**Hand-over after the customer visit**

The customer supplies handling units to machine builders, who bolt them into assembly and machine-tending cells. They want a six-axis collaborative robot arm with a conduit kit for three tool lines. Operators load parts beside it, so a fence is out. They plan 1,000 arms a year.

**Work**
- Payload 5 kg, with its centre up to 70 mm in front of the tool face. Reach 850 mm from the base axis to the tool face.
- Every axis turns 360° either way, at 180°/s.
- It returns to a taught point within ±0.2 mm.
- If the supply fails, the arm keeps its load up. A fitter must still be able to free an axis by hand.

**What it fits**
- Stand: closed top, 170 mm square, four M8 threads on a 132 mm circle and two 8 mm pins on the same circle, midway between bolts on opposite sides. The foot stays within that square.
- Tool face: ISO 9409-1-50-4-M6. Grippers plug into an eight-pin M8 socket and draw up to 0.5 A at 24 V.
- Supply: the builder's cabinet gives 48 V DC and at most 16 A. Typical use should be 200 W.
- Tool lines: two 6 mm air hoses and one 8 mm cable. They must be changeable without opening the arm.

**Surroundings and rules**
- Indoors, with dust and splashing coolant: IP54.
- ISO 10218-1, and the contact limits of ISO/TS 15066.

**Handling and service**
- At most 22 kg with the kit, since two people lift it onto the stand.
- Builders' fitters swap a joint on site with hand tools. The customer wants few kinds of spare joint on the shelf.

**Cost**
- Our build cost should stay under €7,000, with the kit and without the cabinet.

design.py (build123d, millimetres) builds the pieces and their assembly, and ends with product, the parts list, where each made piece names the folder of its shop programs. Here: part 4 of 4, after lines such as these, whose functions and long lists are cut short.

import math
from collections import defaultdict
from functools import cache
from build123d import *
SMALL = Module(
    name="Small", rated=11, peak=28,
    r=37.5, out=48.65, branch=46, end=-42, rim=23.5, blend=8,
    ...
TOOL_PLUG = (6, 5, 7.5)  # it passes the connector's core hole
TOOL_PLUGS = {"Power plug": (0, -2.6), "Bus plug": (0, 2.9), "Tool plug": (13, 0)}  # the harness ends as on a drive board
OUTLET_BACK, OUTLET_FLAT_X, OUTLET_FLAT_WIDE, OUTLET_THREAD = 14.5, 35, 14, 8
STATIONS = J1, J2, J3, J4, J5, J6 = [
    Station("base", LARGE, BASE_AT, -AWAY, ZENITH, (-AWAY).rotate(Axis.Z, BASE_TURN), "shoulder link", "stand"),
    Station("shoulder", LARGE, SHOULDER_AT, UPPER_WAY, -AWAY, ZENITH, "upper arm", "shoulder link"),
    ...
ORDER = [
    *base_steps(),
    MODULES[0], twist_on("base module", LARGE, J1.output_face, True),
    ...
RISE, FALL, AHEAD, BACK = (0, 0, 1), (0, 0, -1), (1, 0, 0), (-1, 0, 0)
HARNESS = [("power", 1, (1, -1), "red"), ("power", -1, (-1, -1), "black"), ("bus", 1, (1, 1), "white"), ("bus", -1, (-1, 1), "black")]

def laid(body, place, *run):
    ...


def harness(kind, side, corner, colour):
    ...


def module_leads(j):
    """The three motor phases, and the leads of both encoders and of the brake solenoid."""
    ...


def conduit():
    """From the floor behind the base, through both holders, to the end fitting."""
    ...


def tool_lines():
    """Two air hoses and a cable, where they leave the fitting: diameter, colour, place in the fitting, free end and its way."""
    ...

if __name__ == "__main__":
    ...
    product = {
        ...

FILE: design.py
        # Rails: 48 V, 16 A from the cabinet, which fuses it and plans each move within those 770 W (all six axes with 5 kg at 1 m/s take under 500 W).
        #   It runs from the supply connector (16 A) from board to board by the red and black pair: 1.5 mm2 on 20 A spades to the elbow, and from
        #   that board's 8 A fuse 0.6 mm2 PTFE wire (11 A) on 8 A plugs, as far as the tool board. All three wrists at peak torque and full speed take 7.3 A with the tool.
        #   Each drive board makes its own 12 V, 1 A (gates, brake) and 3.3 V, 0.2 A (logic, encoders); the tool board makes 24 V, 0.6 A for the
        #   tool connector, whose 0.14 mm2 leads end in the 8-pole plug. The black and white pair is the RS-485 bus, which ends in 120 ohms on the tool board.
        #   Braking power goes to the cabinet's chopper (52 V), which lies on the arm's side of the contactors; each drive board has a 51 V suppressor.
        # Each motor: the six-transistor bridge of its board, by the yellow, green and blue leads (peak phase current 16 A large, 4 A small).
        # Each brake: the solenoid stands on its board, on a low-side switch with a diode; it takes 0.75 A for 0.1 s, and is then pulsed at 40 per cent (1.4 W).
        #   Without power the spring lifts the pin into the star. At the start each motor takes its load and backs the star off the pin, before the solenoid presses.
        # Each encoder head and angle reader: a grey lead to its plug on the board. Current and temperature are sensed on the board.
        # The stop button is on the cabinet's pendant: the motors brake the arm, and after 0.5 s two contactors open the 48 V, so that the pins rise into standing stars.
        #   Below 40 V each board's 12 V shuts off in hardware, and with it gates and solenoid; a coasting motor gives 37 V at most.
        #   A second processor on each board checks the encoder against the bus, and opens the same 12 V on a fault, a stop that isn't obeyed, or silence. The arm has no fan.
        "cables": [
            *(cable for wire in HARNESS for cable in harness(*wire)),
            *(lead for j in STATIONS for lead in module_leads(j)),
            {"d": 2.5, "finish": "grey plastic", "through": laid("tool", J6.output_face, ((TOOL_PLUGS["Tool plug"][0] + TOOL_PLUG[0] / 2, 0, -OUTLET_BACK), AHEAD), ((SMALL.pilot_r, 0, -OUTLET_BACK), AHEAD))},
            *conduit(), *tool_lines(),
        ],
        "order": ORDER,
        "show": [
            {"move": {"base": -30, "shoulder": -35, "elbow": 5, "wrist 1": -20, "wrist 2": -49, "wrist 3": 20, "conduit swivel": -10}, "seconds": 1.5},
            {"move": {"base": -10, "shoulder": -10, "elbow": 20, "wrist 1": 20, "wrist 2": -49, "wrist 3": 0}, "seconds": 1},
            {"move": {"base": 40, "shoulder": -15, "elbow": 25, "wrist 1": 20, "wrist 2": -49, "wrist 3": -45, "conduit swivel": 15}, "seconds": 1.3},
            {"move": {"base": 45, "shoulder": -40, "elbow": 15, "wrist 1": -15, "wrist 2": -49, "wrist 3": -45}, "seconds": 1},
            {"move": {**{j.name: 0 for j in STATIONS}, "conduit swivel": 0}, "seconds": 1.5},
        ],
        "stands": False,
        "mounted": ["Base plate-1"],
        "part_of": "robot cell",  # the base bolts go into its stand
        "carries": [{"on": ["Tool flange-1"], "newtons": 50}],
        # 18.4 kg of arm, and an estimated 0.7 kg for the rigid pieces of the conduit kit
        "spec": {"grams": 19100, "volts": 48, "watts": 200, "ip": 54, "mates": [["Tool flange-1", "PCD 50"], ["Base plate-1", "PCD 132"]]},
    }
